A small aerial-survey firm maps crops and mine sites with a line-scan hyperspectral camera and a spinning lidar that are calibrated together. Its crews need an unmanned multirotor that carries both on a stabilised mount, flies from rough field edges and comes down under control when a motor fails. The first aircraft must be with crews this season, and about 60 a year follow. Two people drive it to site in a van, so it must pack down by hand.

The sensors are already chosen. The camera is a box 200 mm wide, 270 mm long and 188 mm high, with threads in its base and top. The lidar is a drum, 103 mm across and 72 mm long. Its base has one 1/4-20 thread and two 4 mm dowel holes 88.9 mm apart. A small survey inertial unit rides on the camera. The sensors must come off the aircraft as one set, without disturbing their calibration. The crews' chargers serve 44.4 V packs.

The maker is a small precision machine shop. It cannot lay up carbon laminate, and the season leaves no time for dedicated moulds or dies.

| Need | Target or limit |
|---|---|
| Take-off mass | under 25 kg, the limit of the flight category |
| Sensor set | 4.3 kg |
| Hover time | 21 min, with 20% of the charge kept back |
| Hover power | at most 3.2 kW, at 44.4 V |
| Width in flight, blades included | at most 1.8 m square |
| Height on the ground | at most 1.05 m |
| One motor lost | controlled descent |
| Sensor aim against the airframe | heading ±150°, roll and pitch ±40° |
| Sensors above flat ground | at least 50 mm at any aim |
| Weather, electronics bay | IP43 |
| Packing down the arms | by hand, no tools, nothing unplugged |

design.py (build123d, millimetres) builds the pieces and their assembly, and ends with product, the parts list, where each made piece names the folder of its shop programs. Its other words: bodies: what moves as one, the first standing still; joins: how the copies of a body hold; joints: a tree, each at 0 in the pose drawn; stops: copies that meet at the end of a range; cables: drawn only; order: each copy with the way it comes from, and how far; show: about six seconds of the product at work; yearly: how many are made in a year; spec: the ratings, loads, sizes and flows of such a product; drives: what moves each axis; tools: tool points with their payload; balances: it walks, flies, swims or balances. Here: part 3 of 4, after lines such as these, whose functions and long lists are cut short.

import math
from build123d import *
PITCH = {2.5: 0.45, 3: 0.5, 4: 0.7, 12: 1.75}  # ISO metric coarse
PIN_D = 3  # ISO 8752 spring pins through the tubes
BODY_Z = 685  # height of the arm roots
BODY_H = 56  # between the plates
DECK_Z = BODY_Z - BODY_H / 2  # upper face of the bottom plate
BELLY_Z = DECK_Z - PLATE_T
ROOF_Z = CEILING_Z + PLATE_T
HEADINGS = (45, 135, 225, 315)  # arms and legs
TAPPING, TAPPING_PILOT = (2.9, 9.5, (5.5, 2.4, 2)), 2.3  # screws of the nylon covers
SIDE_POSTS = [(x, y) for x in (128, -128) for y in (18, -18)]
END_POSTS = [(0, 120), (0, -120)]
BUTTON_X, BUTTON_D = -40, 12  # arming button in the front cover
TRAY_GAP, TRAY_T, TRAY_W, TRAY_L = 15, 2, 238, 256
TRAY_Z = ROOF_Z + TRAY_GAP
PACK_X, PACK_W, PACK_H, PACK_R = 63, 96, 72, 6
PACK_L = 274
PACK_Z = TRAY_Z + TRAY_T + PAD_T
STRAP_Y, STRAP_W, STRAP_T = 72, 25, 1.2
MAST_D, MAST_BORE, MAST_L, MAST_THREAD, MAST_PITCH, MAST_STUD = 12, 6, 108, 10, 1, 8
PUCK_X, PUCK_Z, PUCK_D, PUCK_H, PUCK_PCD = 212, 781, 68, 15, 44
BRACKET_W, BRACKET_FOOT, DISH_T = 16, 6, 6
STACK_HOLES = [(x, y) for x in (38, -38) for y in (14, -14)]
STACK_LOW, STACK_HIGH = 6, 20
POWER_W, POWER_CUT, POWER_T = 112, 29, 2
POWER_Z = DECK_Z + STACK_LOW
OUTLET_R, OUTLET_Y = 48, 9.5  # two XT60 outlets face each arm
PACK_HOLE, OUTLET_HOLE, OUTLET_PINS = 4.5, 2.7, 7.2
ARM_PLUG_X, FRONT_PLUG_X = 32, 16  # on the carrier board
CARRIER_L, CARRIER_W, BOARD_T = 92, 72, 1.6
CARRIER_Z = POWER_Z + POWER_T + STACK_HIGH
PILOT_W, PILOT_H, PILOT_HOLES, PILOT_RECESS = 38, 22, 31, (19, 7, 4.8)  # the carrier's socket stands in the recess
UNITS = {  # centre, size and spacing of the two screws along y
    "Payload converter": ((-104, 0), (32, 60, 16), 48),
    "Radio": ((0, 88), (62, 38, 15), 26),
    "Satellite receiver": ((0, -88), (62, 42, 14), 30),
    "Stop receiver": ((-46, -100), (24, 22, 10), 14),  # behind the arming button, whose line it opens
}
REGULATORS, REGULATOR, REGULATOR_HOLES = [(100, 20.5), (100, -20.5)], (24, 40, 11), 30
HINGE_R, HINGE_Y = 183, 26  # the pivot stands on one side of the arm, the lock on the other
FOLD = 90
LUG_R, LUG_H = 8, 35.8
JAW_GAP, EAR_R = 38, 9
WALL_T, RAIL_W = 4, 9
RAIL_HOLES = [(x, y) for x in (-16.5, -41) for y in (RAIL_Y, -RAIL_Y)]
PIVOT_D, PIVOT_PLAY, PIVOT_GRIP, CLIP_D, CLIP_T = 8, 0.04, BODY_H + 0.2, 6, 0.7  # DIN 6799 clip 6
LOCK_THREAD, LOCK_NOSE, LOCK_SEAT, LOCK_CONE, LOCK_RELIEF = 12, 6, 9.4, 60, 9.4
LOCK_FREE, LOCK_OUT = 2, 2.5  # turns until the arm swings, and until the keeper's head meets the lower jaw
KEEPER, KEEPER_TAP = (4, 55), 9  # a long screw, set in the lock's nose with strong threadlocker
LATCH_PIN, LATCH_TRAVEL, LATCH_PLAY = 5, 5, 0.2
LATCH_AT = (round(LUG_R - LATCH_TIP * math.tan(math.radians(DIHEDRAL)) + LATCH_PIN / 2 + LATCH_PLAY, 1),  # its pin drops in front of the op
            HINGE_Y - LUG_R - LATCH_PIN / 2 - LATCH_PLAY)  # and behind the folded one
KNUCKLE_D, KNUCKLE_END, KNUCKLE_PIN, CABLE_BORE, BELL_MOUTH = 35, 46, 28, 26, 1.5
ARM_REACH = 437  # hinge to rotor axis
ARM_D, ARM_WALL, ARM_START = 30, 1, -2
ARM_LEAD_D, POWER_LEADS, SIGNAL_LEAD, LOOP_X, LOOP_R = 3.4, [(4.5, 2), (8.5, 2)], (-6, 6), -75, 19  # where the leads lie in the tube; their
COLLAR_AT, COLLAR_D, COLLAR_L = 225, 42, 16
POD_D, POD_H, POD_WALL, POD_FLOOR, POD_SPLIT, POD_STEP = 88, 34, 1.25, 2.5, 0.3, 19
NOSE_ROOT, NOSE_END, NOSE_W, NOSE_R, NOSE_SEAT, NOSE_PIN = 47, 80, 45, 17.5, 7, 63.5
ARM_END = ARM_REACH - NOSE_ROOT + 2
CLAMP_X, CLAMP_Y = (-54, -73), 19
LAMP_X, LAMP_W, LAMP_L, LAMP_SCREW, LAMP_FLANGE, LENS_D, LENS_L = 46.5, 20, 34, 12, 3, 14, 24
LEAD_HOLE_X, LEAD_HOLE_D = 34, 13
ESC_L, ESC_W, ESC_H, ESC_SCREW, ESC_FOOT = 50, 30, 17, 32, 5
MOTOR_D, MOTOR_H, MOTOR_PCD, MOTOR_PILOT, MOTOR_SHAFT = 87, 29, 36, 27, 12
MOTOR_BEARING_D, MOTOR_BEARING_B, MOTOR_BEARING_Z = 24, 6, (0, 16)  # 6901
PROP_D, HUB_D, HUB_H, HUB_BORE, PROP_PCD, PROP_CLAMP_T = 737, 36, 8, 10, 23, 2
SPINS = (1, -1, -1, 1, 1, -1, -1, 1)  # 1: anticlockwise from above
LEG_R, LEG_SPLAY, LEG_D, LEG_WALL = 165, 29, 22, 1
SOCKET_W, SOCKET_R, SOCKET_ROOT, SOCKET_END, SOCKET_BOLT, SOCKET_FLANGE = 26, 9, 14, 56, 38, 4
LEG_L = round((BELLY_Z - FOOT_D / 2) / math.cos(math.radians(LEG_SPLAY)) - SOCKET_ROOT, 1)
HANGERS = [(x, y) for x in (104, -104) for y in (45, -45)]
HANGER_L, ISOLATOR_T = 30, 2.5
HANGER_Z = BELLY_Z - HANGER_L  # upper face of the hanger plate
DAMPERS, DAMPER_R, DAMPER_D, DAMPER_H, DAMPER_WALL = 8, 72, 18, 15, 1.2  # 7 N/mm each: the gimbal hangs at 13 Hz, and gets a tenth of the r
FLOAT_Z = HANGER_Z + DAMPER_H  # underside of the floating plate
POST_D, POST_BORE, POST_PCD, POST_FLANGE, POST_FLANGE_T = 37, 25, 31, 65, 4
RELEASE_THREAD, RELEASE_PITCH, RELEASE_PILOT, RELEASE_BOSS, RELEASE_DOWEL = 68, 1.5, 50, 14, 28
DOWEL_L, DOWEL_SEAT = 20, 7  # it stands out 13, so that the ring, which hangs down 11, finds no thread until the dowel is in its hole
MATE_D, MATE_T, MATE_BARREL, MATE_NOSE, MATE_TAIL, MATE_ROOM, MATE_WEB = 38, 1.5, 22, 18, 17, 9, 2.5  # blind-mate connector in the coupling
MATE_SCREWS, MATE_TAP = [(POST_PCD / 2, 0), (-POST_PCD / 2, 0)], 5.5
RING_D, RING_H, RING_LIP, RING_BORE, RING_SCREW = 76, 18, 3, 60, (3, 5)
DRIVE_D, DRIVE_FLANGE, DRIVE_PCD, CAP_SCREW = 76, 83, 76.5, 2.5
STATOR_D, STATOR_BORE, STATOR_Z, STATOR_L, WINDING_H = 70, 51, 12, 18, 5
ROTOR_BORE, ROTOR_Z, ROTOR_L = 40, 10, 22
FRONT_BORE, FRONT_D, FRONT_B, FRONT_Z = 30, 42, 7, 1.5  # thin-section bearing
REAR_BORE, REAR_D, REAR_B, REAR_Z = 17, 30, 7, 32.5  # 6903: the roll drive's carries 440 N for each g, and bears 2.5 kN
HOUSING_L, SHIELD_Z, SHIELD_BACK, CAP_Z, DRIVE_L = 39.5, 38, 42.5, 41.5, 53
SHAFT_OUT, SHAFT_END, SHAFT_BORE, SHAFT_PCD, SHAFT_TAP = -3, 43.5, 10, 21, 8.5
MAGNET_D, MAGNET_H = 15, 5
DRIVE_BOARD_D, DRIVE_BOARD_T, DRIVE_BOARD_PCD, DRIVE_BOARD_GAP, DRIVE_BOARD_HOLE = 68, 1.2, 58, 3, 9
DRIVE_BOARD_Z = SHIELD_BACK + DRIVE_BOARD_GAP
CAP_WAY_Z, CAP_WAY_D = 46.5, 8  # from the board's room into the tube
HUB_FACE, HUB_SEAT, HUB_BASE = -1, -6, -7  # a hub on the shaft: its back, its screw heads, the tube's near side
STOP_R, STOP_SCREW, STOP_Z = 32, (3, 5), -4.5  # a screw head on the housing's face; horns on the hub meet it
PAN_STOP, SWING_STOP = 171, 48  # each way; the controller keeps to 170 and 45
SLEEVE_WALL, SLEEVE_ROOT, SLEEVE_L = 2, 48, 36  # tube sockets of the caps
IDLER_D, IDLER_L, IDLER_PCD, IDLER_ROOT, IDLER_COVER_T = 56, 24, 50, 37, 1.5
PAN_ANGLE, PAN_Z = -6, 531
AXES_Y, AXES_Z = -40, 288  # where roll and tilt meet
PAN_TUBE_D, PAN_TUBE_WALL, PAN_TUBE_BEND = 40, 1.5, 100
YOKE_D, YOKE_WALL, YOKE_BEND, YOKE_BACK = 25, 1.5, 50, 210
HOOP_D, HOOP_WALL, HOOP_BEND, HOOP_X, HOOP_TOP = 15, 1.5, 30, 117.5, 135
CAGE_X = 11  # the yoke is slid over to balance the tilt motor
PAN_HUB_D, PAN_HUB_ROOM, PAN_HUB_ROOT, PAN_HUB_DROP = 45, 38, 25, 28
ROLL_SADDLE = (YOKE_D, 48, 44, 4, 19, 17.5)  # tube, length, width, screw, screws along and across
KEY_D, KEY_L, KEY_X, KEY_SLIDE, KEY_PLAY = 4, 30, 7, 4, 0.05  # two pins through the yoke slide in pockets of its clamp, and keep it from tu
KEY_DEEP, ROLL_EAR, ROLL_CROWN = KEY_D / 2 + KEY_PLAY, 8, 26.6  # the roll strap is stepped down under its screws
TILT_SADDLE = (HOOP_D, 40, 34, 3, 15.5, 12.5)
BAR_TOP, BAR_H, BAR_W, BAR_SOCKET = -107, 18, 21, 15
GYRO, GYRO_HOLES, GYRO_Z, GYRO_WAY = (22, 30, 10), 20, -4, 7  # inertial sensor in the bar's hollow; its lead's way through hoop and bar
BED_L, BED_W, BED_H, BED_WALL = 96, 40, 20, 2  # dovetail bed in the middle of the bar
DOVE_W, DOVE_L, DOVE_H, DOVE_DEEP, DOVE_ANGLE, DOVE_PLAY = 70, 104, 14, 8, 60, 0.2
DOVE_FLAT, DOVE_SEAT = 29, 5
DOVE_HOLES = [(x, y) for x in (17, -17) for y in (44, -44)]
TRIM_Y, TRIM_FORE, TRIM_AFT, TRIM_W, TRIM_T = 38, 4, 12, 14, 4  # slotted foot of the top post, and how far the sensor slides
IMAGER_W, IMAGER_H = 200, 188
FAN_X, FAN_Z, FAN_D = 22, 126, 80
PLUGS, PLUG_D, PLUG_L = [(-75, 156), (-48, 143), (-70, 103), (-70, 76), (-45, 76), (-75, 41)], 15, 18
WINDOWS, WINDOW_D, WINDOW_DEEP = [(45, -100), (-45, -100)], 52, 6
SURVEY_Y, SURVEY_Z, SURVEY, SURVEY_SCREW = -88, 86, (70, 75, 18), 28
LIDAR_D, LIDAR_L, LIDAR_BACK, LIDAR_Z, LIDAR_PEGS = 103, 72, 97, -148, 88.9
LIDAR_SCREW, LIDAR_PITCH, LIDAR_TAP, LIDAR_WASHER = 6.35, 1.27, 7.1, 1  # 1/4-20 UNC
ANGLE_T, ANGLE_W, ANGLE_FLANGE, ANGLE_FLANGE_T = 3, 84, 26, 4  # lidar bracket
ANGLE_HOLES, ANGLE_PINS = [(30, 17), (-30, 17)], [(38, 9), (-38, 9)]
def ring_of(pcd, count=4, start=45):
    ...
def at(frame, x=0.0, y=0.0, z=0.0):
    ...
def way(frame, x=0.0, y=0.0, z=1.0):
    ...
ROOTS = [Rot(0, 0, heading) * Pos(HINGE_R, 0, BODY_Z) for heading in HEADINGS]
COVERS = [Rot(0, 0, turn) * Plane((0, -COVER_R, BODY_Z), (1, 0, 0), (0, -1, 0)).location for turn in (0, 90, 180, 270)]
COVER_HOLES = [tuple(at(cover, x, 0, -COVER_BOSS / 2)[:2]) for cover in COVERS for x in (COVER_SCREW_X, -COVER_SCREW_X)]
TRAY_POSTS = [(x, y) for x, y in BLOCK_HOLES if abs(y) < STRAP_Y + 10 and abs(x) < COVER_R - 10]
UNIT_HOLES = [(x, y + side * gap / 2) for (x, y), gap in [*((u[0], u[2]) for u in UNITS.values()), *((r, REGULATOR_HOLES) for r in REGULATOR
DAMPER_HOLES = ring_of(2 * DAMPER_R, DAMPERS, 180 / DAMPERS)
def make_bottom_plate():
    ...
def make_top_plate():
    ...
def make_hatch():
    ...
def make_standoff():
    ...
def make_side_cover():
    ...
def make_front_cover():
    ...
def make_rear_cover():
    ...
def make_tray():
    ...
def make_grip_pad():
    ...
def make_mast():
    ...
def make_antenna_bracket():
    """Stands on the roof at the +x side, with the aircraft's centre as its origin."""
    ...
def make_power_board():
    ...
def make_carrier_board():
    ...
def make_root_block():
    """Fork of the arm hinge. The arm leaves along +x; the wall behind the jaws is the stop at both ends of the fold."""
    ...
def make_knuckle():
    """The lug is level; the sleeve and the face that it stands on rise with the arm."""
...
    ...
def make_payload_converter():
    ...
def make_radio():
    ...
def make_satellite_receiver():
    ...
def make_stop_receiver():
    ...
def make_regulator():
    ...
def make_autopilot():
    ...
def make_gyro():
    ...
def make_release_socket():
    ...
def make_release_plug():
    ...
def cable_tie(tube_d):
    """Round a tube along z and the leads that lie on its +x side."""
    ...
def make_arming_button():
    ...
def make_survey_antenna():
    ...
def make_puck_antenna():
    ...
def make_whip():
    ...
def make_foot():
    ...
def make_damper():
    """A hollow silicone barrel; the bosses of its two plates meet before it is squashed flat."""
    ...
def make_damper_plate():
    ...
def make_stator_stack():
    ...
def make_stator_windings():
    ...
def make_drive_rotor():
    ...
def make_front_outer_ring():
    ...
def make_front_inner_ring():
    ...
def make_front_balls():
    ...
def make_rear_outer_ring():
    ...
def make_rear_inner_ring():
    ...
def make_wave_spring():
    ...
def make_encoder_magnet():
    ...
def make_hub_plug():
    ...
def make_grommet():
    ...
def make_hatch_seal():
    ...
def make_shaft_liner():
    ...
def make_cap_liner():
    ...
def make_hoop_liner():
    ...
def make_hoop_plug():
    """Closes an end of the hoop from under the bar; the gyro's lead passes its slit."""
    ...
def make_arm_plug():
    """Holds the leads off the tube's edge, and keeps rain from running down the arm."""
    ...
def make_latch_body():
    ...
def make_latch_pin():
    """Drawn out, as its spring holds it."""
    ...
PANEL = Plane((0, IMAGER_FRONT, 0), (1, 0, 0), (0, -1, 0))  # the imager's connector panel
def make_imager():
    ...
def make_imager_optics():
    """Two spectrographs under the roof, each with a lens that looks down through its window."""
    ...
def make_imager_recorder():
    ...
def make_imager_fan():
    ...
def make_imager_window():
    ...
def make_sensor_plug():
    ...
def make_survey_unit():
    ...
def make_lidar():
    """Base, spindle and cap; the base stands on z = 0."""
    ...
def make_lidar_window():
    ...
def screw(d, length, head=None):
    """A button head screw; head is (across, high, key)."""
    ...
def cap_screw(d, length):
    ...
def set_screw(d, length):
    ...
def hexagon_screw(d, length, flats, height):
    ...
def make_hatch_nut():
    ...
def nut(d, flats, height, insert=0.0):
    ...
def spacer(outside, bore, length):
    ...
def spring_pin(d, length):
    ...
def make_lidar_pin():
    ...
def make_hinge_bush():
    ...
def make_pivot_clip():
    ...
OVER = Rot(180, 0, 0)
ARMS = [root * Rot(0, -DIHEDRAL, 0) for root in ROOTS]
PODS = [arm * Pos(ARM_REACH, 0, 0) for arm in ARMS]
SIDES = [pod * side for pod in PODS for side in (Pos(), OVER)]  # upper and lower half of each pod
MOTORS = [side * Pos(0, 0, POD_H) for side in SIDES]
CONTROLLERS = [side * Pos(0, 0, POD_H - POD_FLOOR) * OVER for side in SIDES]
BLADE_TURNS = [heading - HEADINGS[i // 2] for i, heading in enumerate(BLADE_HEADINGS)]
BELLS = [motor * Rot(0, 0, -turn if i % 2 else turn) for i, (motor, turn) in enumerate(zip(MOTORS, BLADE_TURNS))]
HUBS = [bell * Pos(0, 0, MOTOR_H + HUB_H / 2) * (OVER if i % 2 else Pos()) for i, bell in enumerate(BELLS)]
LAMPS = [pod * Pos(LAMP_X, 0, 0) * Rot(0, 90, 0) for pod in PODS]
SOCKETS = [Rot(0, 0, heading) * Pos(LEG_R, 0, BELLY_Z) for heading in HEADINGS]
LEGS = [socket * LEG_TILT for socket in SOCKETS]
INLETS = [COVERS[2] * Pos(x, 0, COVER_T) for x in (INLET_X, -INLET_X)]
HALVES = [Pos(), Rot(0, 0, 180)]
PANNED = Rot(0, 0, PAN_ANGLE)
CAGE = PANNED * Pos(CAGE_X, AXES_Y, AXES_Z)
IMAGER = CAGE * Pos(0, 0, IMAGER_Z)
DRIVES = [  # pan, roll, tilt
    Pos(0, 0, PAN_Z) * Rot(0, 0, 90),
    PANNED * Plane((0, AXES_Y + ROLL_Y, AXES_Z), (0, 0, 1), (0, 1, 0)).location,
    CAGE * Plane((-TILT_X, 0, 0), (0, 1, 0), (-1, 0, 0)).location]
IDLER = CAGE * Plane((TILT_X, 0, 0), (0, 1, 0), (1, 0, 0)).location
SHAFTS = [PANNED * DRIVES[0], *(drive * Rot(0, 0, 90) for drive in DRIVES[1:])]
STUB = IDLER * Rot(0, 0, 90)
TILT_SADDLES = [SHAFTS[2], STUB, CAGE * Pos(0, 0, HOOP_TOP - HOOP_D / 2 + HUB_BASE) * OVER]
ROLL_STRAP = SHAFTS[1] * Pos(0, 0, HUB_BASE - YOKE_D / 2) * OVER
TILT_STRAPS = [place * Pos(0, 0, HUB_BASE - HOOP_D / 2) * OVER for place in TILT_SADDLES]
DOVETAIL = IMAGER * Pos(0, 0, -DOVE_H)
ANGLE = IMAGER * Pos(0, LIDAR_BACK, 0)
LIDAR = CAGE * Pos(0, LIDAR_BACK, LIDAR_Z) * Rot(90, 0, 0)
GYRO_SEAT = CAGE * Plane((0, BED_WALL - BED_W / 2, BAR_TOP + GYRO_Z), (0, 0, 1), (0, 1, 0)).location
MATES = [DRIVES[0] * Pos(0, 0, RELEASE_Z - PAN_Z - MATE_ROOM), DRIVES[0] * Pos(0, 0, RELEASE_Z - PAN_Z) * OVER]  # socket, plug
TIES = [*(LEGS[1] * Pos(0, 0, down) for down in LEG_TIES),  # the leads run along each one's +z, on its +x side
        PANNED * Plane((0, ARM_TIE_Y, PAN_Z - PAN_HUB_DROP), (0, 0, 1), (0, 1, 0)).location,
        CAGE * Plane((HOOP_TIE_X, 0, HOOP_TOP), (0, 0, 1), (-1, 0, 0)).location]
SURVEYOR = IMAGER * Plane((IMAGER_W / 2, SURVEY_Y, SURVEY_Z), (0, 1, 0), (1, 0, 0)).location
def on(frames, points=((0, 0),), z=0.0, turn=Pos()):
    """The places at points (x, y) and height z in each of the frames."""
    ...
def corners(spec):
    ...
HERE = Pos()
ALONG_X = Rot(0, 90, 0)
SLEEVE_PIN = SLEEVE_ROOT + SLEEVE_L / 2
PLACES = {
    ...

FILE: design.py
    "Low spacer": on(HERE, STACK_HOLES, DECK_Z),
    "Power board": on(HERE, z=POWER_Z),
    "Outlet": on([Rot(0, 0, heading) for heading in HEADINGS], [(OUTLET_R, OUTLET_Y), (OUTLET_R, -OUTLET_Y)], POWER_Z + POWER_T),
    "High spacer": on(HERE, STACK_HOLES, POWER_Z + POWER_T),
    "Stack screw": on(HERE, STACK_HOLES, BELLY_Z, OVER),
    "Carrier board": on(HERE, z=CARRIER_Z),
    "Carrier screw": on(HERE, STACK_HOLES, CARRIER_Z + BOARD_T),
    "Autopilot": on(HERE, z=CARRIER_Z + BOARD_T),
    "Autopilot screw": on(HERE, ring_of(PILOT_HOLES * math.sqrt(2)), CARRIER_Z, OVER),
    **{name: on(HERE, [unit[0]], DECK_Z) for name, unit in UNITS.items()},
    "Regulator": on(HERE, REGULATORS, DECK_Z),
    "Unit screw": on(HERE, UNIT_HOLES, BELLY_Z, OVER),
    "Tray spacer": on(HERE, TRAY_POSTS + END_POSTS, ROOF_Z),
    "Tray": on(HERE, z=TRAY_Z),
    "Tray screw": on(HERE, TRAY_POSTS + END_POSTS, TRAY_Z + TRAY_T),
    "Grip pad": on(HALVES, [(PACK_X, STRAP_Y), (PACK_X, -STRAP_Y)], TRAY_Z + TRAY_T),
    "Pack": on(HERE, [(PACK_X, 0), (-PACK_X, 0)], PACK_Z),
    "Pack gauge": on(HERE, [(x, 2 - PACK_L / 2) for x in (PACK_X, -PACK_X)], PACK_Z + PACK_H / 2 + 4, Rot(90, 0, 0)),
    "Strap": on(HALVES, [(PACK_X, STRAP_Y), (PACK_X, -STRAP_Y)], TRAY_Z),
    "Pack plug": on(INLETS, z=3),
    "Mast": on(HERE, z=TRAY_Z + TRAY_T),
    "Mast nut": on(HERE, z=TRAY_Z, turn=OVER),
    "Survey antenna": on(HERE, z=TRAY_Z + TRAY_T + MAST_L),
    "Antenna bracket": on(HALVES, z=ROOF_Z),
    "Bracket screw": on(HERE, SIDE_POSTS, ROOF_Z + BRACKET_FOOT),
    "Puck antenna": on(HALVES, [(PUCK_X, 0)], PUCK_Z),
    "Puck screw": on(on(HALVES, [(PUCK_X, 0)]), ring_of(PUCK_PCD, 3, 0), PUCK_Z - DISH_T, OVER),

    "Root block": ROOTS,
    "Pivot pin": on(ROOTS, [(0, HINGE_Y)], BODY_H / 2),
    "Pivot clip": on(ROOTS, [(0, HINGE_Y)], BODY_H / 2 - PIVOT_GRIP - 0.02 - CLIP_T, Rot(0, 0, 180)),
    "Lock screw": on(ROOTS, [(0, -HINGE_Y)], LUG_H / 2),
    "Keeper": on(ROOTS, [(0, -HINGE_Y)], -BODY_H / 2 - LOCK_OUT * PITCH[LOCK_THREAD], OVER),
    "Latch body": on(ROOTS, [LATCH_AT], BODY_H / 2),
    "Latch pin": on(ROOTS, [LATCH_AT], BODY_H / 2),
    "Window liner": [root * Plane((-LUG_R - WALL_T, 0, 0), (0, 1, 0), (1, 0, 0)).location for root in ROOTS],
    "Knuckle": ROOTS,
    "Hinge bush": [root * Pos(0, HINGE_Y, 0) * side * Pos(0, 0, LUG_H / 2) for root in ROOTS for side in (HERE, OVER)],
    "Arm tube": on(ARMS, [(ARM_START, 0)]),
    "Arm pin": on(ARMS, [(KNUCKLE_PIN, 0), (ARM_REACH - NOSE_PIN, 0)]),
    "Arm plug": on(ARMS, [(ARM_END, 0)]),
    "Arm collar": on(ARMS, [(COLLAR_AT, 0)], turn=ALONG_X),
    "Pod half": SIDES,
    "Clamp screw": on(SIDES, [(x, CLAMP_Y) for x in CLAMP_X], NOSE_SEAT),
    "Speed controller": CONTROLLERS,
    "Controller screw": on(CONTROLLERS, [(0, ESC_SCREW), (0, -ESC_SCREW)], ESC_FOOT),
    "Light board": LAMPS,
    "Light lens": on(LAMPS, z=BOARD_T),
    "Light screw": on(LAMPS, [(LAMP_SCREW, 0), (-LAMP_SCREW, 0)], BOARD_T + LAMP_FLANGE),
    "Motor base": MOTORS,
    "Motor windings": MOTORS,
    "Motor bearing": [motor * Pos(0, 0, z) for motor in MOTORS for z in MOTOR_BEARING_Z],
    "Motor screw": on(MOTORS, ring_of(MOTOR_PCD), -POD_FLOOR, OVER),
    "Motor bell": BELLS,
    "Motor magnets": BELLS,
    "Propeller CCW": [hub for hub, spin in zip(HUBS, SPINS) if spin > 0],
    "Propeller CW": [hub for hub, spin in zip(HUBS, SPINS) if spin < 0],
    "Propeller clamp": on(BELLS, z=MOTOR_H + HUB_H),
    "Propeller screw": on(BELLS, ring_of(PROP_PCD), MOTOR_H + HUB_H + PROP_CLAMP_T),

    "Leg socket": SOCKETS,
    "Socket screw": on(ROOTS, RAIL_HOLES, BELLY_Z - SOCKET_FLANGE - BODY_Z, OVER),
    "Leg": on(LEGS, z=SOCKET_ROOT, turn=Rot(0, -90, 0)),
    "Leg bolt": on(LEGS, [(0, SOCKET_W / 2)], SOCKET_BOLT, Rot(-90, 0, 0)),
    "Leg nut": on(LEGS, [(0, -SOCKET_W / 2)], SOCKET_BOLT, Rot(90, 0, 0)),
    "Foot": on(LEGS, z=SOCKET_ROOT + LEG_L),

    "Hanger": on(HERE, HANGERS, HANGER_Z),
    "Hanger screw": on(HERE, HANGERS, DECK_Z) + on(HERE, HANGERS, HANGER_Z - ISOLATOR_T, OVER),
    "Hanger plate": on(HERE, z=HANGER_Z - ISOLATOR_T),
    "Damper": on(HERE, DAMPER_HOLES, HANGER_Z),
    "Damper plate": on(HERE, DAMPER_HOLES, HANGER_Z) + on(HERE, DAMPER_HOLES, FLOAT_Z, OVER),
    "Damper screw": on(HERE, DAMPER_HOLES, HANGER_Z - ISOLATOR_T, OVER) + on(HERE, DAMPER_HOLES, FLOAT_Z + ISOLATOR_T),
    "Floating plate": on(HERE, z=FLOAT_Z),
    "Release post": on(DRIVES[0], z=RELEASE_Z - PAN_Z),
    "Post screw": on(HERE, ring_of(POST_PCD), FLOAT_Z + ISOLATOR_T),
    "Release ring": on(HERE, z=RELEASE_Z + POST_FLANGE_T),
    "Ring screw": on(HERE, [(POST_FLANGE / 2 + RING_SCREW[1], 0)], RELEASE_Z + POST_FLANGE_T / 2, ALONG_X),
    "Release dowel": on(DRIVES[0], [(RELEASE_DOWEL, 0)], RELEASE_Z - PAN_Z - DOWEL_SEAT + DOWEL_L / 2),
    "Release socket": MATES[:1],
    "Socket half screw": on(MATES[0], MATE_SCREWS, MATE_T),
    "Release plug": MATES[1:],
    "Plug half screw": on(MATES[1], MATE_SCREWS, MATE_T),

    "Drive housing": DRIVES,
    "Front outer ring": on(DRIVES + [IDLER], z=FRONT_Z),
    "Front balls": on(DRIVES + [IDLER], z=FRONT_Z),
    "Front inner ring": on(SHAFTS + [STUB], z=FRONT_Z),
    "Drive shaft": SHAFTS,
    "Stator stack": on(DRIVES, z=STATOR_Z),
    "Stator windings": on(DRIVES, z=STATOR_Z),
    "Drive rotor": on(SHAFTS, z=ROTOR_Z),
    "Rear outer ring": on(DRIVES, z=REAR_Z),
    "Rear inner ring": on(SHAFTS, z=REAR_Z),
    "Wave spring": on(DRIVES, z=REAR_Z + REAR_B),
    "Encoder magnet": on(SHAFTS, z=SHAFT_END - MAGNET_H),
    "Shaft liner": SHAFTS,
    "Stop screw": on(DRIVES, [(STOP_R, 0)], 0, OVER),
    "Cap liner": on(DRIVES[1:], z=CAP_WAY_Z, turn=ALONG_X),
    "End shield": DRIVES,
    "Board spacer": on(DRIVES, ring_of(DRIVE_BOARD_PCD, 3, 60), SHIELD_BACK),
    "Drive board": on(DRIVES, z=DRIVE_BOARD_Z),
    "Board screw": on(DRIVES, ring_of(DRIVE_BOARD_PCD, 3, 60), DRIVE_BOARD_Z + DRIVE_BOARD_T),
    "Cap screw": on(DRIVES, ring_of(DRIVE_PCD), DRIVE_L),
    "Shaft screw": on(SHAFTS + [STUB], ring_of(SHAFT_PCD), HUB_SEAT, OVER),
    "Pan cap": DRIVES[:1],
    "Roll cap": DRIVES[1:2],
    "Tilt cap": DRIVES[2:],
    "Pan hub": SHAFTS[:1],
    "Hub plug": on(SHAFTS[0], z=PAN_HUB_END),

    "Pan arm": on(PANNED, z=AXES_Z),
    "Pan arm pin": on(SHAFTS[0], [(PAN_HUB_ROOT + SLEEVE_L / 2, 0)], -PAN_HUB_DROP) + on(DRIVES[1], [(SLEEVE_PIN, 0)], cap_axis(PAN_TUBE_D)),
    "Roll saddle": SHAFTS[1:2],
    "Roll strap": [ROLL_STRAP],
    "Roll strap screw": on(ROLL_STRAP, corners(ROLL_SADDLE), ROLL_EAR),
    "Yoke": [CAGE],
    "Key pin": on(CAGE, [(x - CAGE_X, YOKE_BACK) for x in (KEY_X, -KEY_X)]),
    "Yoke pin": on(DRIVES[2], [(SLEEVE_PIN, 0)], cap_axis(YOKE_D)) + on(IDLER, [(IDLER_ROOT + SLEEVE_L / 2, 0)], cap_axis(YOKE_D, IDLER_L)),
    "Idler housing": [IDLER],
    "Idler stub": [STUB],
    "Idler cover": on(IDLER, z=IDLER_L),
    "Idler screw": on(IDLER, ring_of(IDLER_PCD, 3, 60), IDLER_L + IDLER_COVER_T),
    "Stop saddle": TILT_SADDLES[:1],
    "Tilt saddle": TILT_SADDLES[1:],
    "Tilt strap": TILT_STRAPS,
    "Tilt strap screw": on(TILT_STRAPS, corners(TILT_SADDLE), strap_seat(HOOP_D)),
    "Hoop": [CAGE],
    "Hoop liner": on(CAGE, [(-HOOP_X, 0)], turn=Rot(0, -90, 0)),
    "Hoop plug": on(CAGE, [(HOOP_X, 0), (-HOOP_X, 0)], BAR_TOP - BAR_H),
    "Bottom bar": on(CAGE, z=BAR_TOP),
    "Bar pin": on(CAGE, [(HOOP_X, 0), (-HOOP_X, 0)], BAR_TOP - BAR_SOCKET / 2, Rot(90, 0, 0)),
    "Gyro": [GYRO_SEAT],
    "Gyro screw": on(GYRO_SEAT, [(0, GYRO_HOLES / 2), (0, -GYRO_HOLES / 2)], -BED_WALL, OVER),
    "Dovetail plate": [DOVETAIL],
    "Dovetail screw": on(DOVETAIL, [(DOVE_FLAT + 20, 0)], DOVE_DEEP / 2, ALONG_X),
    "Sensor screw": on(DOVETAIL, DOVE_HOLES, DOVE_H - DOVE_SEAT, OVER),
    "Top post": on(IMAGER, z=IMAGER_H),
    "Trim screw": on(IMAGER, [(0, TRIM_Y), (0, -TRIM_Y)], IMAGER_H + TRIM_T),
    "Top screw": on(TILT_SADDLES[2], ring_of(SHAFT_PCD), HUB_SEAT, OVER),
    "Imager": [IMAGER],
    "Imager optics": [IMAGER],
    "Imager recorder": [IMAGER],
    "Imager fan": on(IMAGER * PANEL.location, [(FAN_X, FAN_Z)], -18),
    "Imager window": on(IMAGER, WINDOWS, WINDOW_DEEP - 2),
    "Sensor plug": on(IMAGER * PANEL.location, PLUGS),
    "Survey unit": [SURVEYOR],
    "Survey screw": on(SURVEYOR, [(y, y) for y in (SURVEY_SCREW, -SURVEY_SCREW)], 4),
    "Lidar bracket": [ANGLE],
    "Angle screw": on(ANGLE, ANGLE_HOLES, -ANGLE_FLANGE_T, OVER),
    "Angle pin": on(ANGLE, ANGLE_PINS, 1),
    "Lidar": [LIDAR],
    "Lidar window": [LIDAR],
    "Lidar pin": on(LIDAR, [(LIDAR_PEGS / 2, 0), (-LIDAR_PEGS / 2, 0)], -ANGLE_T),
    "Lidar washer": on(LIDAR, z=-ANGLE_T, turn=OVER),
    "Lidar screw": on(LIDAR, z=-ANGLE_T - LIDAR_WASHER, turn=OVER),
    "Leg tie": TIES[:2],
    "Arm tie": TIES[2:3],
    "Hoop tie": TIES[3:],
}
BUTTON_SCREWS = {  # ISO 7380: thread and length; every screw in a metal thread is set in medium threadlocker
    "Hatch screw": (3, 5), "Standoff screw": (4, 8), "Roof screw": (4, 8), "Stack screw": (3, 16), "Carrier screw": (3, 6), "Autopilot screw": (2.5, 6),
    "Unit screw": (3, 6), "Tray screw": (4, 25), "Bracket screw": (4, 14), "Puck screw": (3, 10), "Clamp screw": (3, 14), "Controller screw": (3, 8),
    "Light screw": (3, 8), "Motor screw": (4, 8), "Propeller screw": (3, 14), "Socket screw": (4, 12), "Leg bolt": (4, 35), "Hanger screw": (4, 8),
    "Damper screw": (4, 6), "Post screw": (3, 8), "Board screw": (3, 8), "Cap screw": (CAP_SCREW, 18), "Shaft screw": (4, 10), "Roll strap screw": (4, 25),
    "Idler screw": (3, 6), "Sensor screw": (4, 12), "Trim screw": (4, 10), "Top screw": (4, 10), "Survey screw": (3, 10), "Angle screw": (4, 10),
    "Socket half screw": (CAP_SCREW, 4), "Plug half screw": (CAP_SCREW, 6), "Gyro screw": (3, 6)}
SPRING_PINS = {"Arm pin": (PIN_D, 35), "Pan arm pin": (PIN_D, 45), "Yoke pin": (PIN_D, 28), "Bar pin": (PIN_D, 20), "Release dowel": (PIN_D, DOWEL_L),
               "Angle pin": (PIN_D, 10), "Key pin": (KEY_D, KEY_L)}
SPACERS = {  # thread, outside, bore, length
    "Low spacer": (3, 6, 3.2, STACK_LOW), "High spacer": (3, 6, 3, STACK_HIGH), "Tray spacer": (4, 8, 4.3, TRAY_GAP), "Hanger": (4, 8, 4, HANGER_L),
    "Board spacer": (3, 6, 3.2, DRIVE_BOARD_GAP)}


def placed(name, piece=None):
    """The copies of a piece; screws, pins and spacers are made from their tables."""
    if name in BUTTON_SCREWS:
        piece = screw(*BUTTON_SCREWS[name])
    elif name in SPRING_PINS:
        piece = spring_pin(*SPRING_PINS[name])
    elif name in SPACERS:
        piece = spacer(*SPACERS[name][1:])
    return [place * piece for place in PLACES[name]]


if __name__ == "__main__":
    assembly = Compound(children=[
        *placed("Bottom plate", make_bottom_plate()),  # Bottom plate
        *placed("Top plate", make_top_plate()),  # Top plate
        *placed("Hatch nut", make_hatch_nut()),  # Hatch nut
        *placed("Hatch seal", make_hatch_seal()),  # Hatch seal
        *placed("Hatch", make_hatch()),  # Hatch
        *placed("Hatch screw"),  # Hatch screw
        *placed("Standoff", make_standoff()),  # Standoff
        *placed("Standoff screw"),  # Standoff screw
        *placed("Roof screw"),  # Roof screw
        *placed("Front cover", make_front_cover()),  # Front cover
        *placed("Side cover", make_side_cover()),  # Side cover
        *placed("Rear cover", make_rear_cover()),  # Rear cover
        *placed("Cover screw", screw(*TAPPING)),  # Cover screw
        *placed("Arming button", make_arming_button()),  # Arming button
        *placed("Button nut", nut(BUTTON_D, 14, 3)),  # Button nut
        *placed("Inlet", make_inlet()),  # Inlet
        *placed("Inlet screw", screw(*TAPPING)),  # Inlet screw
        *placed("Stop whip", make_whip()),  # Stop whip
        *placed("Whip", make_whip()),  # Whip
        *placed("Whip nut", nut(6, 10, 3)),  # Whip nut
        *placed("Grommet", make_grommet()),  # Grommet
        *placed("Low spacer"),  # Low spacer
        *placed("Power board", make_power_board()),  # Power board
        *placed("Outlet", make_outlet()),  # Outlet
        *placed("High spacer"),  # High spacer
        *placed("Stack screw"),  # Stack screw
        *placed("Carrier board", make_carrier_board()),  # Carrier board
        *placed("Carrier screw"),  # Carrier screw
        *placed("Autopilot", make_autopilot()),  # Autopilot
        *placed("Autopilot screw"),  # Autopilot screw
        *placed("Payload converter", make_payload_converter()),  # Payload converter
        *placed("Radio", make_radio()),  # Radio
        *placed("Satellite receiver", make_satellite_receiver()),  # Satellite receiver
        *placed("Stop receiver", make_stop_receiver()),  # Stop receiver
        *placed("Regulator", make_regulator()),  # Regulator
        *placed("Unit screw"),  # Unit screw
        *placed("Tray spacer"),  # Tray spacer
        *placed("Tray", make_tray()),  # Tray
        *placed("Tray screw"),  # Tray screw
        *placed("Grip pad", make_grip_pad()),  # Grip pad
        *placed("Pack", make_pack()),  # Pack
        *placed("Pack gauge", make_pack_gauge()),  # Pack gauge
        *placed("Strap", make_strap()),  # Strap
        *placed("Pack plug", make_pack_plug()),  # Pack plug
        *placed("Mast", make_mast()),  # Mast
        *placed("Mast nut", nut(MAST_THREAD, 16, 5)),  # Mast nut
        *placed("Survey antenna", make_survey_antenna()),  # Survey antenna
        *placed("Antenna bracket", make_antenna_bracket()),  # Antenna bracket
        *placed("Bracket screw"),  # Bracket screw
        *placed("Puck antenna", make_puck_antenna()),  # Puck antenna
        *placed("Puck screw"),  # Puck screw
        *placed("Root block", make_root_block()),  # Root block
        *placed("Pivot pin", make_pivot_pin()),  # Pivot pin
        *placed("Pivot clip", make_pivot_clip()),  # Pivot clip
        *placed("Lock screw", make_lock_screw()),  # Lock screw
        *placed("Keeper", cap_screw(*KEEPER)),  # Keeper
        *placed("Latch body", make_latch_body()),  # Latch body
        *placed("Latch pin", make_latch_pin()),  # Latch pin
        *placed("Window liner", make_window_liner()),  # Window liner
        *placed("Knuckle", make_knuckle()),  # Knuckle
        *placed("Hinge bush", make_hinge_bush()),  # Hinge bush
        *placed("Arm tube", make_arm_tube()),  # Arm tube
        *placed("Arm pin"),  # Arm pin
        *placed("Arm plug", make_arm_plug()),  # Arm plug
        *placed("Arm collar", make_arm_collar()),  # Arm collar
        *placed("Pod half", make_pod_half()),  # Pod half
        *placed("Clamp screw"),  # Clamp screw
        *placed("Speed controller", make_speed_controller()),  # Speed controller
        *placed("Controller screw"),  # Controller screw
        *placed("Light board", make_light_board()),  # Light board
        *placed("Light lens", make_light_lens()),  # Light lens
        *placed("Light screw"),  # Light screw
        *placed("Motor base", make_motor_base()),  # Motor base
        *placed("Motor windings", make_motor_windings()),  # Motor windings
        *placed("Motor bearing", make_motor_bearing()),  # Motor bearing
        *placed("Motor screw"),  # Motor screw
        *placed("Motor bell", make_motor_bell()),  # Motor bell
        *placed("Motor magnets", make_motor_magnets()),  # Motor magnets
        *placed("Propeller CCW", make_propeller_ccw()),  # Propeller CCW
        *placed("Propeller CW", make_propeller_cw()),  # Propeller CW
        *placed("Propeller clamp", make_propeller_clamp()),  # Propeller clamp
        *placed("Propeller screw"),  # Propeller screw
        *placed("Leg socket", make_leg_socket()),  # Leg socket
        *placed("Socket screw"),  # Socket screw
        *placed("Leg", make_leg()),  # Leg
        *placed("Leg bolt"),  # Leg bolt
        *placed("Leg nut", nut(4, 7, 3.2, 1.8)),  # Leg nut
        *placed("Foot", make_foot()),  # Foot
        *placed("Hanger"),  # Hanger
        *placed("Hanger screw"),  # Hanger screw
        *placed("Hanger plate", make_hanger_plate()),  # Hanger plate
        *placed("Damper", make_damper()),  # Damper
        *placed("Damper plate", make_damper_plate()),  # Damper plate
        *placed("Damper screw"),  # Damper screw
        *placed("Floating plate", make_floating_plate()),  # Floating plate
        *placed("Release post", make_release_post()),  # Release post
        *placed("Post screw"),  # Post screw
        *placed("Release ring", make_release_ring()),  # Release ring
        *placed("Ring screw", set_screw(*RING_SCREW)),  # Ring screw
        *placed("Release dowel"),  # Release dowel
        *placed("Release socket", make_release_socket()),  # Release socket
        *placed("Socket half screw"),  # Socket half screw
        *placed("Release plug", make_release_plug()),  # Release plug
        *placed("Plug half screw"),  # Plug half screw
        *placed("Drive housing", make_drive_housing()),  # Drive housing
        *placed("Front outer ring", make_front_outer_ring()),  # Front outer ring
        *placed("Front balls", make_front_balls()),  # Front balls
        *placed("Front inner ring", make_front_inner_ring()),  # Front inner ring
        *placed("Drive shaft", make_drive_shaft()),  # Drive shaft
        *placed("Stator stack", make_stator_stack()),  # Stator stack
        *placed("Stator windings", make_stator_windings()),  # Stator windings
        *placed("Drive rotor", make_drive_rotor()),  # Drive rotor
        *placed("Rear outer ring", make_rear_outer_ring()),  # Rear outer ring
        *placed("Rear inner ring", make_rear_inner_ring()),  # Rear inner ring
        *placed("Wave spring", make_wave_spring()),  # Wave spring
        *placed("Encoder magnet", make_encoder_magnet()),  # Encoder magnet
        *placed("Shaft liner", make_shaft_liner()),  # Shaft liner
        *placed("Stop screw", cap_screw(*STOP_SCREW)),  # Stop screw
        *placed("Cap liner", make_cap_liner()),  # Cap liner
        *placed("End shield", make_end_shield()),  # End shield
        *placed("Board spacer"),  # Board spacer
        *placed("Drive board", make_drive_board()),  # Drive board
        *placed("Board screw"),  # Board screw
        *placed("Cap screw"),  # Cap screw
        *placed("Shaft screw"),  # Shaft screw
        *placed("Pan cap", make_pan_cap()),  # Pan cap
        *placed("Roll cap", make_roll_cap()),  # Roll cap
        *placed("Tilt cap", make_tilt_cap()),  # Tilt cap
        *placed("Pan hub", make_pan_hub()),  # Pan hub
        *placed("Hub plug", make_hub_plug()),  # Hub plug
        *placed("Pan arm", make_pan_arm()),  # Pan arm
        *placed("Pan arm pin"),  # Pan arm pin
        *placed("Roll saddle", make_roll_saddle()),  # Roll saddle
        *placed("Roll strap", make_roll_strap()),  # Roll strap
        *placed("Roll strap screw"),  # Roll strap screw
        *placed("Yoke", make_yoke()),  # Yoke
        *placed("Key pin"),  # Key pin
        *placed("Yoke pin"),  # Yoke pin
        *placed("Idler housing", make_idler_housing()),  # Idler housing
        *placed("Idler stub", make_idler_stub()),  # Idler stub
        *placed("Idler cover", make_idler_cover()),  # Idler cover
        *placed("Idler screw"),  # Idler screw
        *placed("Stop saddle", make_stop_saddle()),  # Stop saddle
        *placed("Tilt saddle", make_tilt_saddle()),  # Tilt saddle
        *placed("Tilt strap", make_tilt_strap()),  # Tilt strap
        *placed("Tilt strap screw", hexagon_screw(3, 16, 5.5, 2)),  # Tilt strap screw
        *placed("Hoop", make_hoop()),  # Hoop
        *placed("Hoop liner", make_hoop_liner()),  # Hoop liner
        *placed("Hoop plug", make_hoop_plug()),  # Hoop plug
        *placed("Bottom bar", make_bottom_bar()),  # Bottom bar
        *placed("Bar pin"),  # Bar pin
        *placed("Gyro", make_gyro()),  # Gyro
        *placed("Gyro screw"),  # Gyro screw
        *placed("Dovetail plate", make_dovetail_plate()),  # Dovetail plate
        *placed("Dovetail screw", set_screw(4, 20)),  # Dovetail screw
        *placed("Sensor screw"),  # Sensor screw
        *placed("Top post", make_top_post()),  # Top post
        *placed("Trim screw"),  # Trim screw
        *placed("Top screw"),  # Top screw
        *placed("Imager", make_imager()),  # Imager
        *placed("Imager optics", make_imager_optics()),  # Imager optics
        *placed("Imager recorder", make_imager_recorder()),  # Imager recorder
        *placed("Imager fan", make_imager_fan()),  # Imager fan
        *placed("Imager window", make_imager_window()),  # Imager window
        *placed("Sensor plug", make_sensor_plug()),  # Sensor plug
        *placed("Survey unit", make_survey_unit()),  # Survey unit
        *placed("Survey screw"),  # Survey screw
        *placed("Lidar bracket", make_lidar_bracket()),  # Lidar bracket
        *placed("Angle screw"),  # Angle screw
        *placed("Angle pin"),  # Angle pin
        *placed("Lidar", make_lidar()),  # Lidar
        *placed("Lidar window", make_lidar_window()),  # Lidar window
        *placed("Lidar pin", make_lidar_pin()),  # Lidar pin
        *placed("Lidar washer", spacer(12, 6.6, LIDAR_WASHER)),  # Lidar washer
        *placed("Lidar screw", screw(LIDAR_SCREW, 9.5, (11, 3.3, 4))),  # Lidar screw
        *placed("Leg tie", cable_tie(LEG_D)),  # Leg tie
        *placed("Arm tie", cable_tie(PAN_TUBE_D)),  # Arm tie
        *placed("Hoop tie", cable_tie(HOOP_D)),  # Hoop tie
    ])


# ================================================================ the product
def copies(name, *numbers):
    return [f"{name}-{n}" for n in numbers or range(1, len(PLACES[name]) + 1)]


def every(*names):
    return [copy for name in names for copy in copies(name)]


def share(k, of, *names):
    """The copies of each piece that belong to the k-th of so many like groups."""
    return [copy for name in names for n in [len(PLACES[name]) // of] for copy in copies(name)[k * n:(k + 1) * n]]


def place_of(copy):
    name, _, number = copy.rpartition("-")
    return PLACES[name][int(number) - 1]


def put(some, toward=(0, 0, 1), travel=40):
    """Steps for copies that each come from that side of their own frame."""
    steps = {}
    for copy in some:
        steps.setdefault(tuple(way(place_of(copy), *toward)), []).append(copy)
    return [{"put": names, "from": list(side), "travel": travel} for side, names in steps.items()]


def together(some, frame, toward=(0, 0, 1), travel=60):
    return [{"put": some, "from": way(frame, *toward), "travel": travel}]


def aside(name, steps, frame=HERE, toward=(0, 0, 1), travel=100):
    """A group that is built on the bench and then brought in."""
    return [{"group": name, "steps": steps}, *together([f"@{name}"], frame, toward, travel)]


def first(*some):
    return [{"put": list(some)}]


UNDER = (0, 0, -1)
PROPELLERS = [f"Propeller {'CCW' if spin > 0 else 'CW'}-{SPINS[:i + 1].count(spin)}" for i, spin in enumerate(SPINS)]
MOTOR_FIXED, MOTOR_TURNING = ("Motor base", "Motor windings", "Motor bearing"), ("Motor bell", "Motor magnets")
FRONT_BEARING = ("Front outer ring", "Front balls", "Front inner ring")


def pod_steps(i):
    mine = lambda *names: share(i, 8, *names)
    return aside(f"pod half {i + 1}", [
        *first(*mine("Pod half")), *together(mine(*MOTOR_FIXED, *MOTOR_TURNING), MOTORS[i]), *put(mine("Motor screw"), travel=50),
        *put(mine("Speed controller"), travel=50), *put(mine("Controller screw"), travel=50)], SIDES[i], travel=40)


def arm_steps(k):
    mine = lambda *names: share(k, 4, *names)
    return [*aside(f"arm {k + 1}", [
        *first(*mine("Knuckle")), *put(mine("Hinge bush"), travel=15), *put(mine("Arm tube"), (1, 0, 0), 60), *put(mine("Arm pin")[:1]),
        *put(mine("Arm collar"), travel=200), *put(mine("Arm plug"), (1, 0, 0), 20), *pod_steps(2 * k), *pod_steps(2 * k + 1), *put(mine("Clamp screw")), *put(mine("Arm pin")[1:]),
        *put(mine("Light board")), *put(mine("Light lens")), *put(mine("Light screw"))], ROOTS[k], (1, 0, 0), 40),
        *put(mine("Pivot pin"), travel=70), *put(mine("Pivot clip"), (-1, 0, 0), 15),
        *put(mine("Latch body", "Latch pin"))]


def drive_steps(k):
    """A drive without its cap, so that its board's sockets lie open."""
    mine = lambda *names: share(k, 3, *names)
    return [
        *first(*mine("Drive housing")), *put(mine("Stop screw")), *together(share(k, 4, *FRONT_BEARING), DRIVES[k]), *put(mine("Drive shaft"), travel=60),
        *together(mine("Stator stack", "Stator windings", "Drive rotor"), DRIVES[k]), *together(mine("Rear outer ring", "Rear inner ring"), DRIVES[k]),
        *put(mine("Encoder magnet")), *put(mine("Wave spring")), *put(mine("End shield")), *put(mine("Board spacer")), *put(mine("Drive board")), *put(mine("Board screw"))]


def hub_screws(k):
    return [*put(share(k, 4, "Shaft screw"), travel=60), *put(share(k, 3, "Shaft liner"), UNDER, 100)]


def onto_cap(k, name, saddle_copy):
    """The cap is on its tube already, and the leads hang out of it; they are plugged in as the drive is offered up."""
    return [*aside(name, [*drive_steps(k), *put([saddle_copy], UNDER), *hub_screws(k)], DRIVES[k], UNDER, 45), *put(share(k, 3, "Cap screw"))]


SENSOR_STEPS = [
    *first(*every("Imager", "Imager optics", "Imager recorder", "Imager fan", "Imager window")), *put(every("Sensor plug")), *put(every("Survey unit")), *put(every("Survey screw")),
    *put(every("Top post")), *put(every("Trim screw")), *put(["Tilt saddle-2"], UNDER), *put(every("Top screw")), *put(every("Dovetail plate"), UNDER), *put(every("Sensor screw")),
    *aside("bar", [*first("Bottom bar-1"), *together(every("Gyro"), CAGE, UNDER, 40), *put(every("Gyro screw"))], CAGE, (0, -1, 0)), *put(every("Dovetail screw")),
    *aside("lidar", [*first("Lidar bracket-1"), *put(every("Lidar pin")), *put(every("Lidar", "Lidar window")), *put(every("Lidar washer")), *put(every("Lidar screw"))],
           CAGE, UNDER, 40),
    *put(every("Angle pin"), UNDER, 20), *put(every("Angle screw"))]
IDLER_STEPS = [
    *first("Idler housing-1"), *together(share(3, 4, *FRONT_BEARING), IDLER), *put(every("Idler stub")), *put(every("Idler cover")), *put(every("Idler screw")),
    *put(["Tilt saddle-1"], UNDER), *put(share(3, 4, "Shaft screw"))]
# The gimbal's leads are drawn through tubes, liners and shafts with their crimped contacts bare; the contacts then click into the plugs' housings.
YOKE_STEPS = [
    *first("Yoke-1"), *put(every("Key pin")), *aside("tilt cap", [*first("Tilt cap-1"), *put(["Cap liner-2"], travel=60)], CAGE, (0, -1, 0), 60),
    *aside("idler", IDLER_STEPS, CAGE, (0, -1, 0), 60), *put(every("Yoke pin")), *onto_cap(2, "tilt drive", "Stop saddle-1"),
    *aside("hoop", [*first("Hoop-1"), *put(every("Hoop liner"), travel=10)], travel=160), *put(copies("Tilt strap", 1, 2), travel=20), *put(copies("Tilt strap screw")[:8], travel=25),
    *aside("sensors", SENSOR_STEPS, CAGE, UNDER, 300), *put(every("Bar pin")), *put(every("Hoop plug"), UNDER, 15), *put(["Tilt strap-3"]), *put(copies("Tilt strap screw")[8:])]
GIMBAL_STEPS = [
    *first("Pan arm-1"), *together(["Pan hub-1"], PANNED, (0, -1, 0)), *aside("roll cap", [*first("Roll cap-1"), *put(["Cap liner-1"], travel=60)], HERE, UNDER, 60),
    *put(["Pan arm pin-1"], UNDER, 60), *put(["Pan arm pin-2"], travel=60), *onto_cap(1, "roll drive", "Roll saddle-1"),
    *aside("pan drive", drive_steps(0), travel=40), *hub_screws(0), *put(every("Hub plug"), UNDER),
    *aside("pan cap", [*first("Pan cap-1"), *put(every("Release dowel")), *put(every("Release socket")), *put(every("Socket half screw"))], travel=40), *put(share(0, 3, "Cap screw")),
    *aside("yoke", YOKE_STEPS, CAGE, (0, -1, 0), 40), *put(every("Roll strap")), *put(every("Roll strap screw"))]
ISOLATOR_STEPS = [
    *first("Release post-1"), *put(every("Release plug")), *put(every("Plug half screw")), *put(every("Release ring"), travel=60), *put(every("Hanger plate"), travel=60),
    *together(every("Damper", "Damper plate"), HERE, travel=30), *put(copies("Damper screw")[:DAMPERS]), *put(every("Floating plate")),
    *put(copies("Damper screw")[DAMPERS:] + every("Post screw"))]
# The arms go on and are plugged in while the body is open; the hatches come after the gimbal, and come off the same way.
ORDER = [
    *first("Bottom plate-1"), *put(every("Grommet"), travel=10), *put(every("Standoff")), *put(every("Standoff screw")), *put(every("Root block"), travel=60),
    *put(every("Window liner"), UNDER, 15), *put(every("Leg socket"), UNDER),
    *put(every("Socket screw")), *put(every("Hanger"), UNDER), *put(copies("Hanger screw")[:4]), *put(every(*UNITS, "Regulator")), *put(every("Unit screw")),
    *put(every("Whip", "Stop whip"), UNDER), *put(every("Whip nut")), *put(every("Low spacer")),
    *aside("power board", [*first("Power board-1"), *put(every("Outlet"))], travel=60), *put(every("High spacer")), *put(every("Stack screw")),
    *aside("autopilot", [*first("Carrier board-1"), *put(every("Autopilot")), *put(every("Autopilot screw"))], travel=60), *put(every("Carrier screw")),
    *aside("isolator", ISOLATOR_STEPS, HERE, UNDER), *put(copies("Hanger screw")[4:]),
    *(step for k in range(4) for step in arm_steps(k)),
    *aside("front cover", [*first("Front cover-1"), *put(every("Arming button")), *put(every("Button nut"))], COVERS[0], travel=40),
    *aside("rear cover", [*first("Rear cover-1"), *put(every("Inlet")), *put(every("Inlet screw"))], COVERS[2], travel=40), *put(every("Side cover")),
    *put(copies("Cover screw")[len(COVER_HOLES):]),
    *aside("roof", [*first("Top plate-1"), *put(every("Hatch nut")), *put(every("Hatch seal"))]), *put(every("Roof screw")), *put(copies("Cover screw")[:len(COVER_HOLES)]),
    *put(every("Lock screw")), *put(every("Keeper"), travel=60),
    *aside("right antenna", [*first("Antenna bracket-1"), *put(["Puck antenna-1"]), *put(share(0, 2, "Puck screw"))]),
    *aside("left antenna", [*first("Antenna bracket-2"), *put(["Puck antenna-2"]), *put(share(1, 2, "Puck screw"))]), *put(every("Bracket screw")),
    *put(every("Tray spacer")),
    *aside("tray", [*first("Tray-1"), *put(every("Grip pad")), *put(every("Mast")), *put(every("Mast nut")), *put(every("Survey antenna"))]), *put(every("Tray screw")),
    *put(every("Leg"), (1, 0, 0), 60), *put(every("Leg bolt"), travel=45), *put(every("Leg nut"), travel=15), *put(every("Foot")),
    *aside("gimbal", GIMBAL_STEPS, HERE, UNDER, 40), *put(every("Ring screw"), travel=15), {"put": every("Leg tie", "Arm tie", "Hoop tie"), "in_place": "tied"},
    *({"put": [hatch], "path": [[0, 0, 4], [-side * 5, 0, 0], [0, -220, 0]]} for hatch, side in zip(every("Hatch"), (1, -1))), *put(every("Hatch screw")),
    *(step for i, bell in enumerate(BELLS) for step in together([PROPELLERS[i]], bell, travel=20)), *put(every("Propeller clamp")), *put(every("Propeller screw")),
    *({"put": share(k, 2, "Pack", "Pack gauge"), "path": [[0, 0, 10], [side * 6, 0, 0], [0, 0, 200]]} for k, side in enumerate((1, -1))),
    {"put": every("Strap"), "in_place": "threaded"}, *put(every("Pack plug"))]


def drive_fixed(k):
    return share(k, 3, "Drive housing", "Stator stack", "Stator windings", "Rear outer ring", "Wave spring", "End shield", "Board spacer", "Drive board", "Board screw",
                 "Cap screw", "Stop screw") + share(k, 4, "Front outer ring", "Front balls")


def drive_turning(k):
    return share(k, 3, "Drive shaft", "Drive rotor", "Rear inner ring", "Encoder magnet", "Shaft liner") + share(k, 4, "Front inner ring", "Shaft screw")


BODIES = {
    "frame": ["Bottom plate-1"],
    **{f"arm {k + 1}": share(k, 4, "Knuckle", "Hinge bush", "Arm tube", "Arm pin", "Arm plug", "Arm collar", "Pod half", "Clamp screw", "Speed controller", "Controller screw",
                             "Light board", "Light lens", "Light screw", "Motor screw", *MOTOR_FIXED) for k in range(4)},
    **{f"lock {k + 1}": share(k, 4, "Lock screw", "Keeper") for k in range(4)},
    **{f"latch {k + 1}": share(k, 4, "Latch pin") for k in range(4)},
    **{f"rotor {i + 1}": [PROPELLERS[i], *share(i, 8, *MOTOR_TURNING, "Propeller clamp", "Propeller screw")] for i in range(8)},
    "pan link": drive_turning(0) + every("Pan hub", "Hub plug", "Pan arm", "Pan arm pin", "Arm tie", "Roll cap") + ["Cap liner-1"] + drive_fixed(1),
    "roll link": drive_turning(1) + every("Roll saddle", "Roll strap", "Roll strap screw", "Yoke", "Key pin", "Yoke pin", "Tilt cap", "Idler housing", "Idler cover", "Idler screw")
    + ["Cap liner-2"] + drive_fixed(2) + share(3, 4, "Front outer ring", "Front balls"),
    "tilt link": drive_turning(2) + share(3, 4, "Front inner ring", "Shaft screw") + every(
        "Idler stub", "Stop saddle", "Tilt saddle", "Tilt strap", "Tilt strap screw", "Hoop", "Hoop liner", "Hoop plug", "Hoop tie", "Bottom bar", "Bar pin", "Gyro", "Gyro screw",
        "Dovetail plate", "Dovetail screw", "Sensor screw", "Top post",
        "Trim screw", "Top screw", "Imager", "Imager optics", "Imager recorder", "Imager fan", "Imager window", "Sensor plug", "Survey unit", "Survey screw",
        "Lidar bracket", "Angle screw", "Angle pin", "Lidar pin", "Lidar", "Lidar window", "Lidar washer", "Lidar screw")}


def joined(some, others, how):
    """Each of some to its own one of the others."""
    return [[copy, others[i * len(others) // len(some)], how] for i, copy in enumerate(some)]


JOINS = [
    *joined(every("Hinge bush"), every("Knuckle"), "press"),
    *joined(every("Arm tube"), every("Knuckle"), "glue"),
    *joined(every("Arm collar"), every("Arm tube"), "glue"),
    *joined(every("Arm pin"), every("Arm tube"), "press"),
    *joined(every("Arm plug"), every("Arm tube"), "press"),
    *joined(every("Window liner"), every("Root block"), "glue"),
    *joined(every("Hatch nut"), every("Top plate"), "press"),  # clinched
    *joined(every("Hatch seal"), every("Top plate"), "glue"),
    *joined(every("Pod half"), every("Arm tube"), "clamp"),
    *joined(every("Pivot clip"), every("Pivot pin"), "snap"),
    *joined(every("Foot"), every("Leg"), "press"),
    *joined(every("Grip pad"), every("Tray"), "glue"),
    *joined(every("Strap"), every("Pack"), "tie"),  # hook and loop, drawn tight round pack and tray: friction on the pads holds the pack
    *joined(every("Pack gauge"), every("Pack"), "glue"),
    *joined(every("Pack plug"), every("Inlet"), "press"),
    *joined(every("Outlet"), every("Power board"), "solder"),
    *joined(every("Stator stack"), every("Drive housing"), "glue"),
    *joined(every("Drive rotor"), every("Drive shaft"), "glue"),
    *joined(every("Encoder magnet"), every("Drive shaft"), "glue"),
    *joined(every("Front outer ring"), every("Drive housing", "Idler housing"), "glue"),
    *joined(every("Front inner ring"), every("Drive shaft", "Idler stub"), "press"),
    *joined(every("Rear inner ring"), every("Drive shaft"), "press"),
    *joined(["Pan hub-1", "Roll cap-1"], every("Pan arm"), "glue"),
    *joined(every("Pan arm pin"), ["Pan hub-1", "Roll cap-1"], "press"),
    *joined(["Tilt cap-1", "Idler housing-1"], every("Yoke"), "glue"),
    *joined(every("Yoke pin"), ["Tilt cap-1", "Idler housing-1"], "press"),
    *joined(every("Roll saddle", "Roll strap"), every("Yoke"), "clamp"),
    *joined(every("Key pin"), every("Yoke"), "press"),
    *joined(every("Stop saddle", "Tilt saddle", "Tilt strap"), every("Hoop"), "clamp"),
    *joined(every("Bar pin"), every("Bottom bar"), "press"),
    *joined(every("Hoop"), every("Bottom bar"), "glue"),
    *joined(every("Hoop liner", "Hoop plug"), every("Hoop"), "press"),
    *joined(every("Lidar pin", "Angle pin"), every("Lidar bracket"), "press"),
    *joined(every("Leg tie"), ["Leg-2"], "tie"), ["Arm tie-1", "Pan arm-1", "tie"], ["Hoop tie-1", "Hoop-1", "tie"],
    *joined(every("Cap liner"), ["Roll cap-1", "Tilt cap-1"], "press"),
    *joined(every("Sensor plug"), every("Imager"), "press"),  # they latch inside their sockets, and let go when their sleeve is pulled
    *joined(every("Grommet"), every("Bottom plate"), "snap"),  # the leads are sealed into it with silicone
    *joined(every("Shaft liner"), every("Drive shaft"), "press"),
    ["Hub plug-1", "Pan hub-1", "press"], ["Release dowel-1", "Pan cap-1", "press"]]

ROTOR_JOINTS = [f"{side} rotor {k + 1}" for k in range(4) for side in ("upper", "lower")]


def before_fold(k):
    """The lock is backed off, the latch is pulled, and the blades of this arm and the next are turned along their arms."""
    return {f"lock {k + 1}": 360 * LOCK_FREE, f"latch {k + 1}": LATCH_TRAVEL, **{ROTOR_JOINTS[i % 8]: -BLADE_TURNS[i % 8] % 180 for i in range(2 * k, 2 * k + 4)}}

JOINTS = [
    *({"name": f"lock {k + 1}", "type": "screw", "on": "frame", "moves": f"lock {k + 1}", "at": at(root, 0, -HINGE_Y, JAW_GAP / 2), "axis": [0, 0, 1],
       "pitch": PITCH[LOCK_THREAD], "range": [0, 360 * LOCK_OUT]} for k, root in enumerate(ROOTS)),
    *({"name": f"latch {k + 1}", "type": "slide", "on": "frame", "moves": f"latch {k + 1}", "at": at(root, *LATCH_AT, BODY_H / 2), "axis": [0, 0, 1],
       "range": [0, LATCH_TRAVEL]} for k, root in enumerate(ROOTS)),
    *({"name": f"fold {k + 1}", "type": "hinge", "on": "frame", "moves": f"arm {k + 1}", "at": at(root, 0, HINGE_Y), "axis": [0, 0, 1], "range": [0, FOLD],
       "after": before_fold(k), "holds_by": [f"Latch pin-{k + 1}", f"Knuckle-{k + 1}"]} for k, root in enumerate(ROOTS)),
    *({"name": name, "type": "hinge", "on": f"arm {i // 2 + 1}", "moves": f"rotor {i + 1}", "at": at(MOTORS[i], z=MOTOR_H / 2), "axis": way(PODS[i // 2])}
      for i, name in enumerate(ROTOR_JOINTS)),
    {"name": "pan", "type": "hinge", "on": "frame", "moves": "pan link", "at": at(DRIVES[0], z=STATOR_Z), "axis": [0, 0, 1], "range": [-PAN_STOP - PAN_ANGLE, PAN_STOP - PAN_ANGLE]},
    {"name": "roll", "type": "hinge", "on": "pan link", "moves": "roll link", "at": at(DRIVES[1], z=STATOR_Z), "axis": way(CAGE, 0, 1, 0), "range": [-SWING_STOP, SWING_STOP]},
    {"name": "tilt", "type": "hinge", "on": "roll link", "moves": "tilt link", "at": at(CAGE), "axis": way(CAGE, 1, 0, 0), "range": [-SWING_STOP, SWING_STOP]}]
STOPS = [
    *({"joint": f"fold {k + 1}", "at": end, "between": [f"Knuckle-{k + 1}", f"Root block-{k + 1}"]} for k in range(4) for end in (0, FOLD)),
    *({"joint": f"lock {k + 1}", "at": end, "between": [f"{part}-{k + 1}" for part in pair]} for k in range(4)
      for end, pair in ((0, ("Lock screw", "Knuckle")), (360 * LOCK_OUT, ("Keeper", "Root block")))),
    *({"joint": joint["name"], "at": end, "between": [hub, f"Stop screw-{k + 1}"]}
      for k, (joint, hub) in enumerate(zip(JOINTS[-3:], ("Pan hub-1", "Roll saddle-1", "Stop saddle-1"))) for end in joint["range"])]


def cable(d, finish, *legs):
    """Each leg is a body, a frame and its stations (x, y, z, direction) in that frame."""
    return {"d": d, "finish": f"{finish} rubber", "through": [
        [body, at(frame, x, y, z), way(frame, *Vector(heading).normalized())] for body, frame, *stations in legs for x, y, z, heading in stations]}


PX, NX, PY, NY, PZ, NZ = (1, 0, 0), (-1, 0, 0), (0, 1, 0), (0, -1, 0), (0, 0, 1), (0, 0, -1)
POWER_TOP, CARRIER_TOP = POWER_Z + POWER_T, CARRIER_Z + BOARD_T + 2
CONTROLLER_FACE = POD_H - POD_FLOOR - ESC_H


def along_arm(k, lane, y, z):
    """Once round a loop that pays out the 54 mm that the fold draws; then through the root block's window, the knuckle and the tube, clear of the cross pins."""
    quarter, low = -math.copysign(0.9, lane), POWER_TOP + 4 - BODY_Z
    loop = [(LOOP_X + LOOP_R * x, lane + n * quarter, low + LOOP_R * up, heading) for n, (x, up, heading) in enumerate(((0, 0, PX), (1, 1, PZ), (0, 2, NX), (-1, 1, NZ), (0, 0, PX)))]
    return [("frame", ROOTS[k], *loop, (-30, y, z, PX)), (f"arm {k + 1}", ARMS[k], (12, y, z, PX), (COLLAR_AT, y, z, PX), (ARM_END + 6, y, z, PX))]


def arm_cables(k):
    arm, sx, sy = f"arm {k + 1}", *(math.copysign(1, v) for v in at(ROOTS[k])[:2])
    for i, s in ((2 * k, 1), (2 * k + 1, -1)):
        for lane, (y, z), finish in zip((OUTLET_Y - OUTLET_PINS / 2, OUTLET_Y + OUTLET_PINS / 2), POWER_LEADS, ("black", "red")[::s]):  # minus toward -y on every outlet
            yield cable(ARM_LEAD_D, finish, ("frame", ROOTS[k], (OUTLET_R + 22 - HINGE_R, s * lane, POWER_TOP + 4 - BODY_Z, PX)),
                        *along_arm(k, s * lane, s * y, s * z), (arm, SIDES[i], (-18, y, 2, PX), (-4, y, CONTROLLER_FACE, PZ)))
        for y in (-3, 0, 3):
            yield cable(2.5, "black", (arm, SIDES[i], (ESC_W / 2, y, 22, PX), (LEAD_HOLE_X - 12, y, 22, PX), (LEAD_HOLE_X, y, POD_H - 2, PZ), (LEAD_HOLE_X, y, POD_H + 7, PZ)))
    yield cable(ARM_LEAD_D, "grey", ("frame", HERE, (sx * ARM_PLUG_X, sy * CARRIER_W / 2, CARRIER_TOP, (0, sy, 0))), *along_arm(k, -21, *SIGNAL_LEAD),
                (arm, PODS[k], (-16, -6, 4, PX), (-4, -6, CONTROLLER_FACE, PZ)))
    yield cable(2.5, "grey", (arm, PODS[k], (6, 0, CONTROLLER_FACE, NZ), (6, 0, -CONTROLLER_FACE, NZ)))
    yield cable(2, "grey", (arm, PODS[k], (12, 0, CONTROLLER_FACE, NZ), (28, 0, 0, PX), (LAMP_X - 2, 0, 0, PX)))
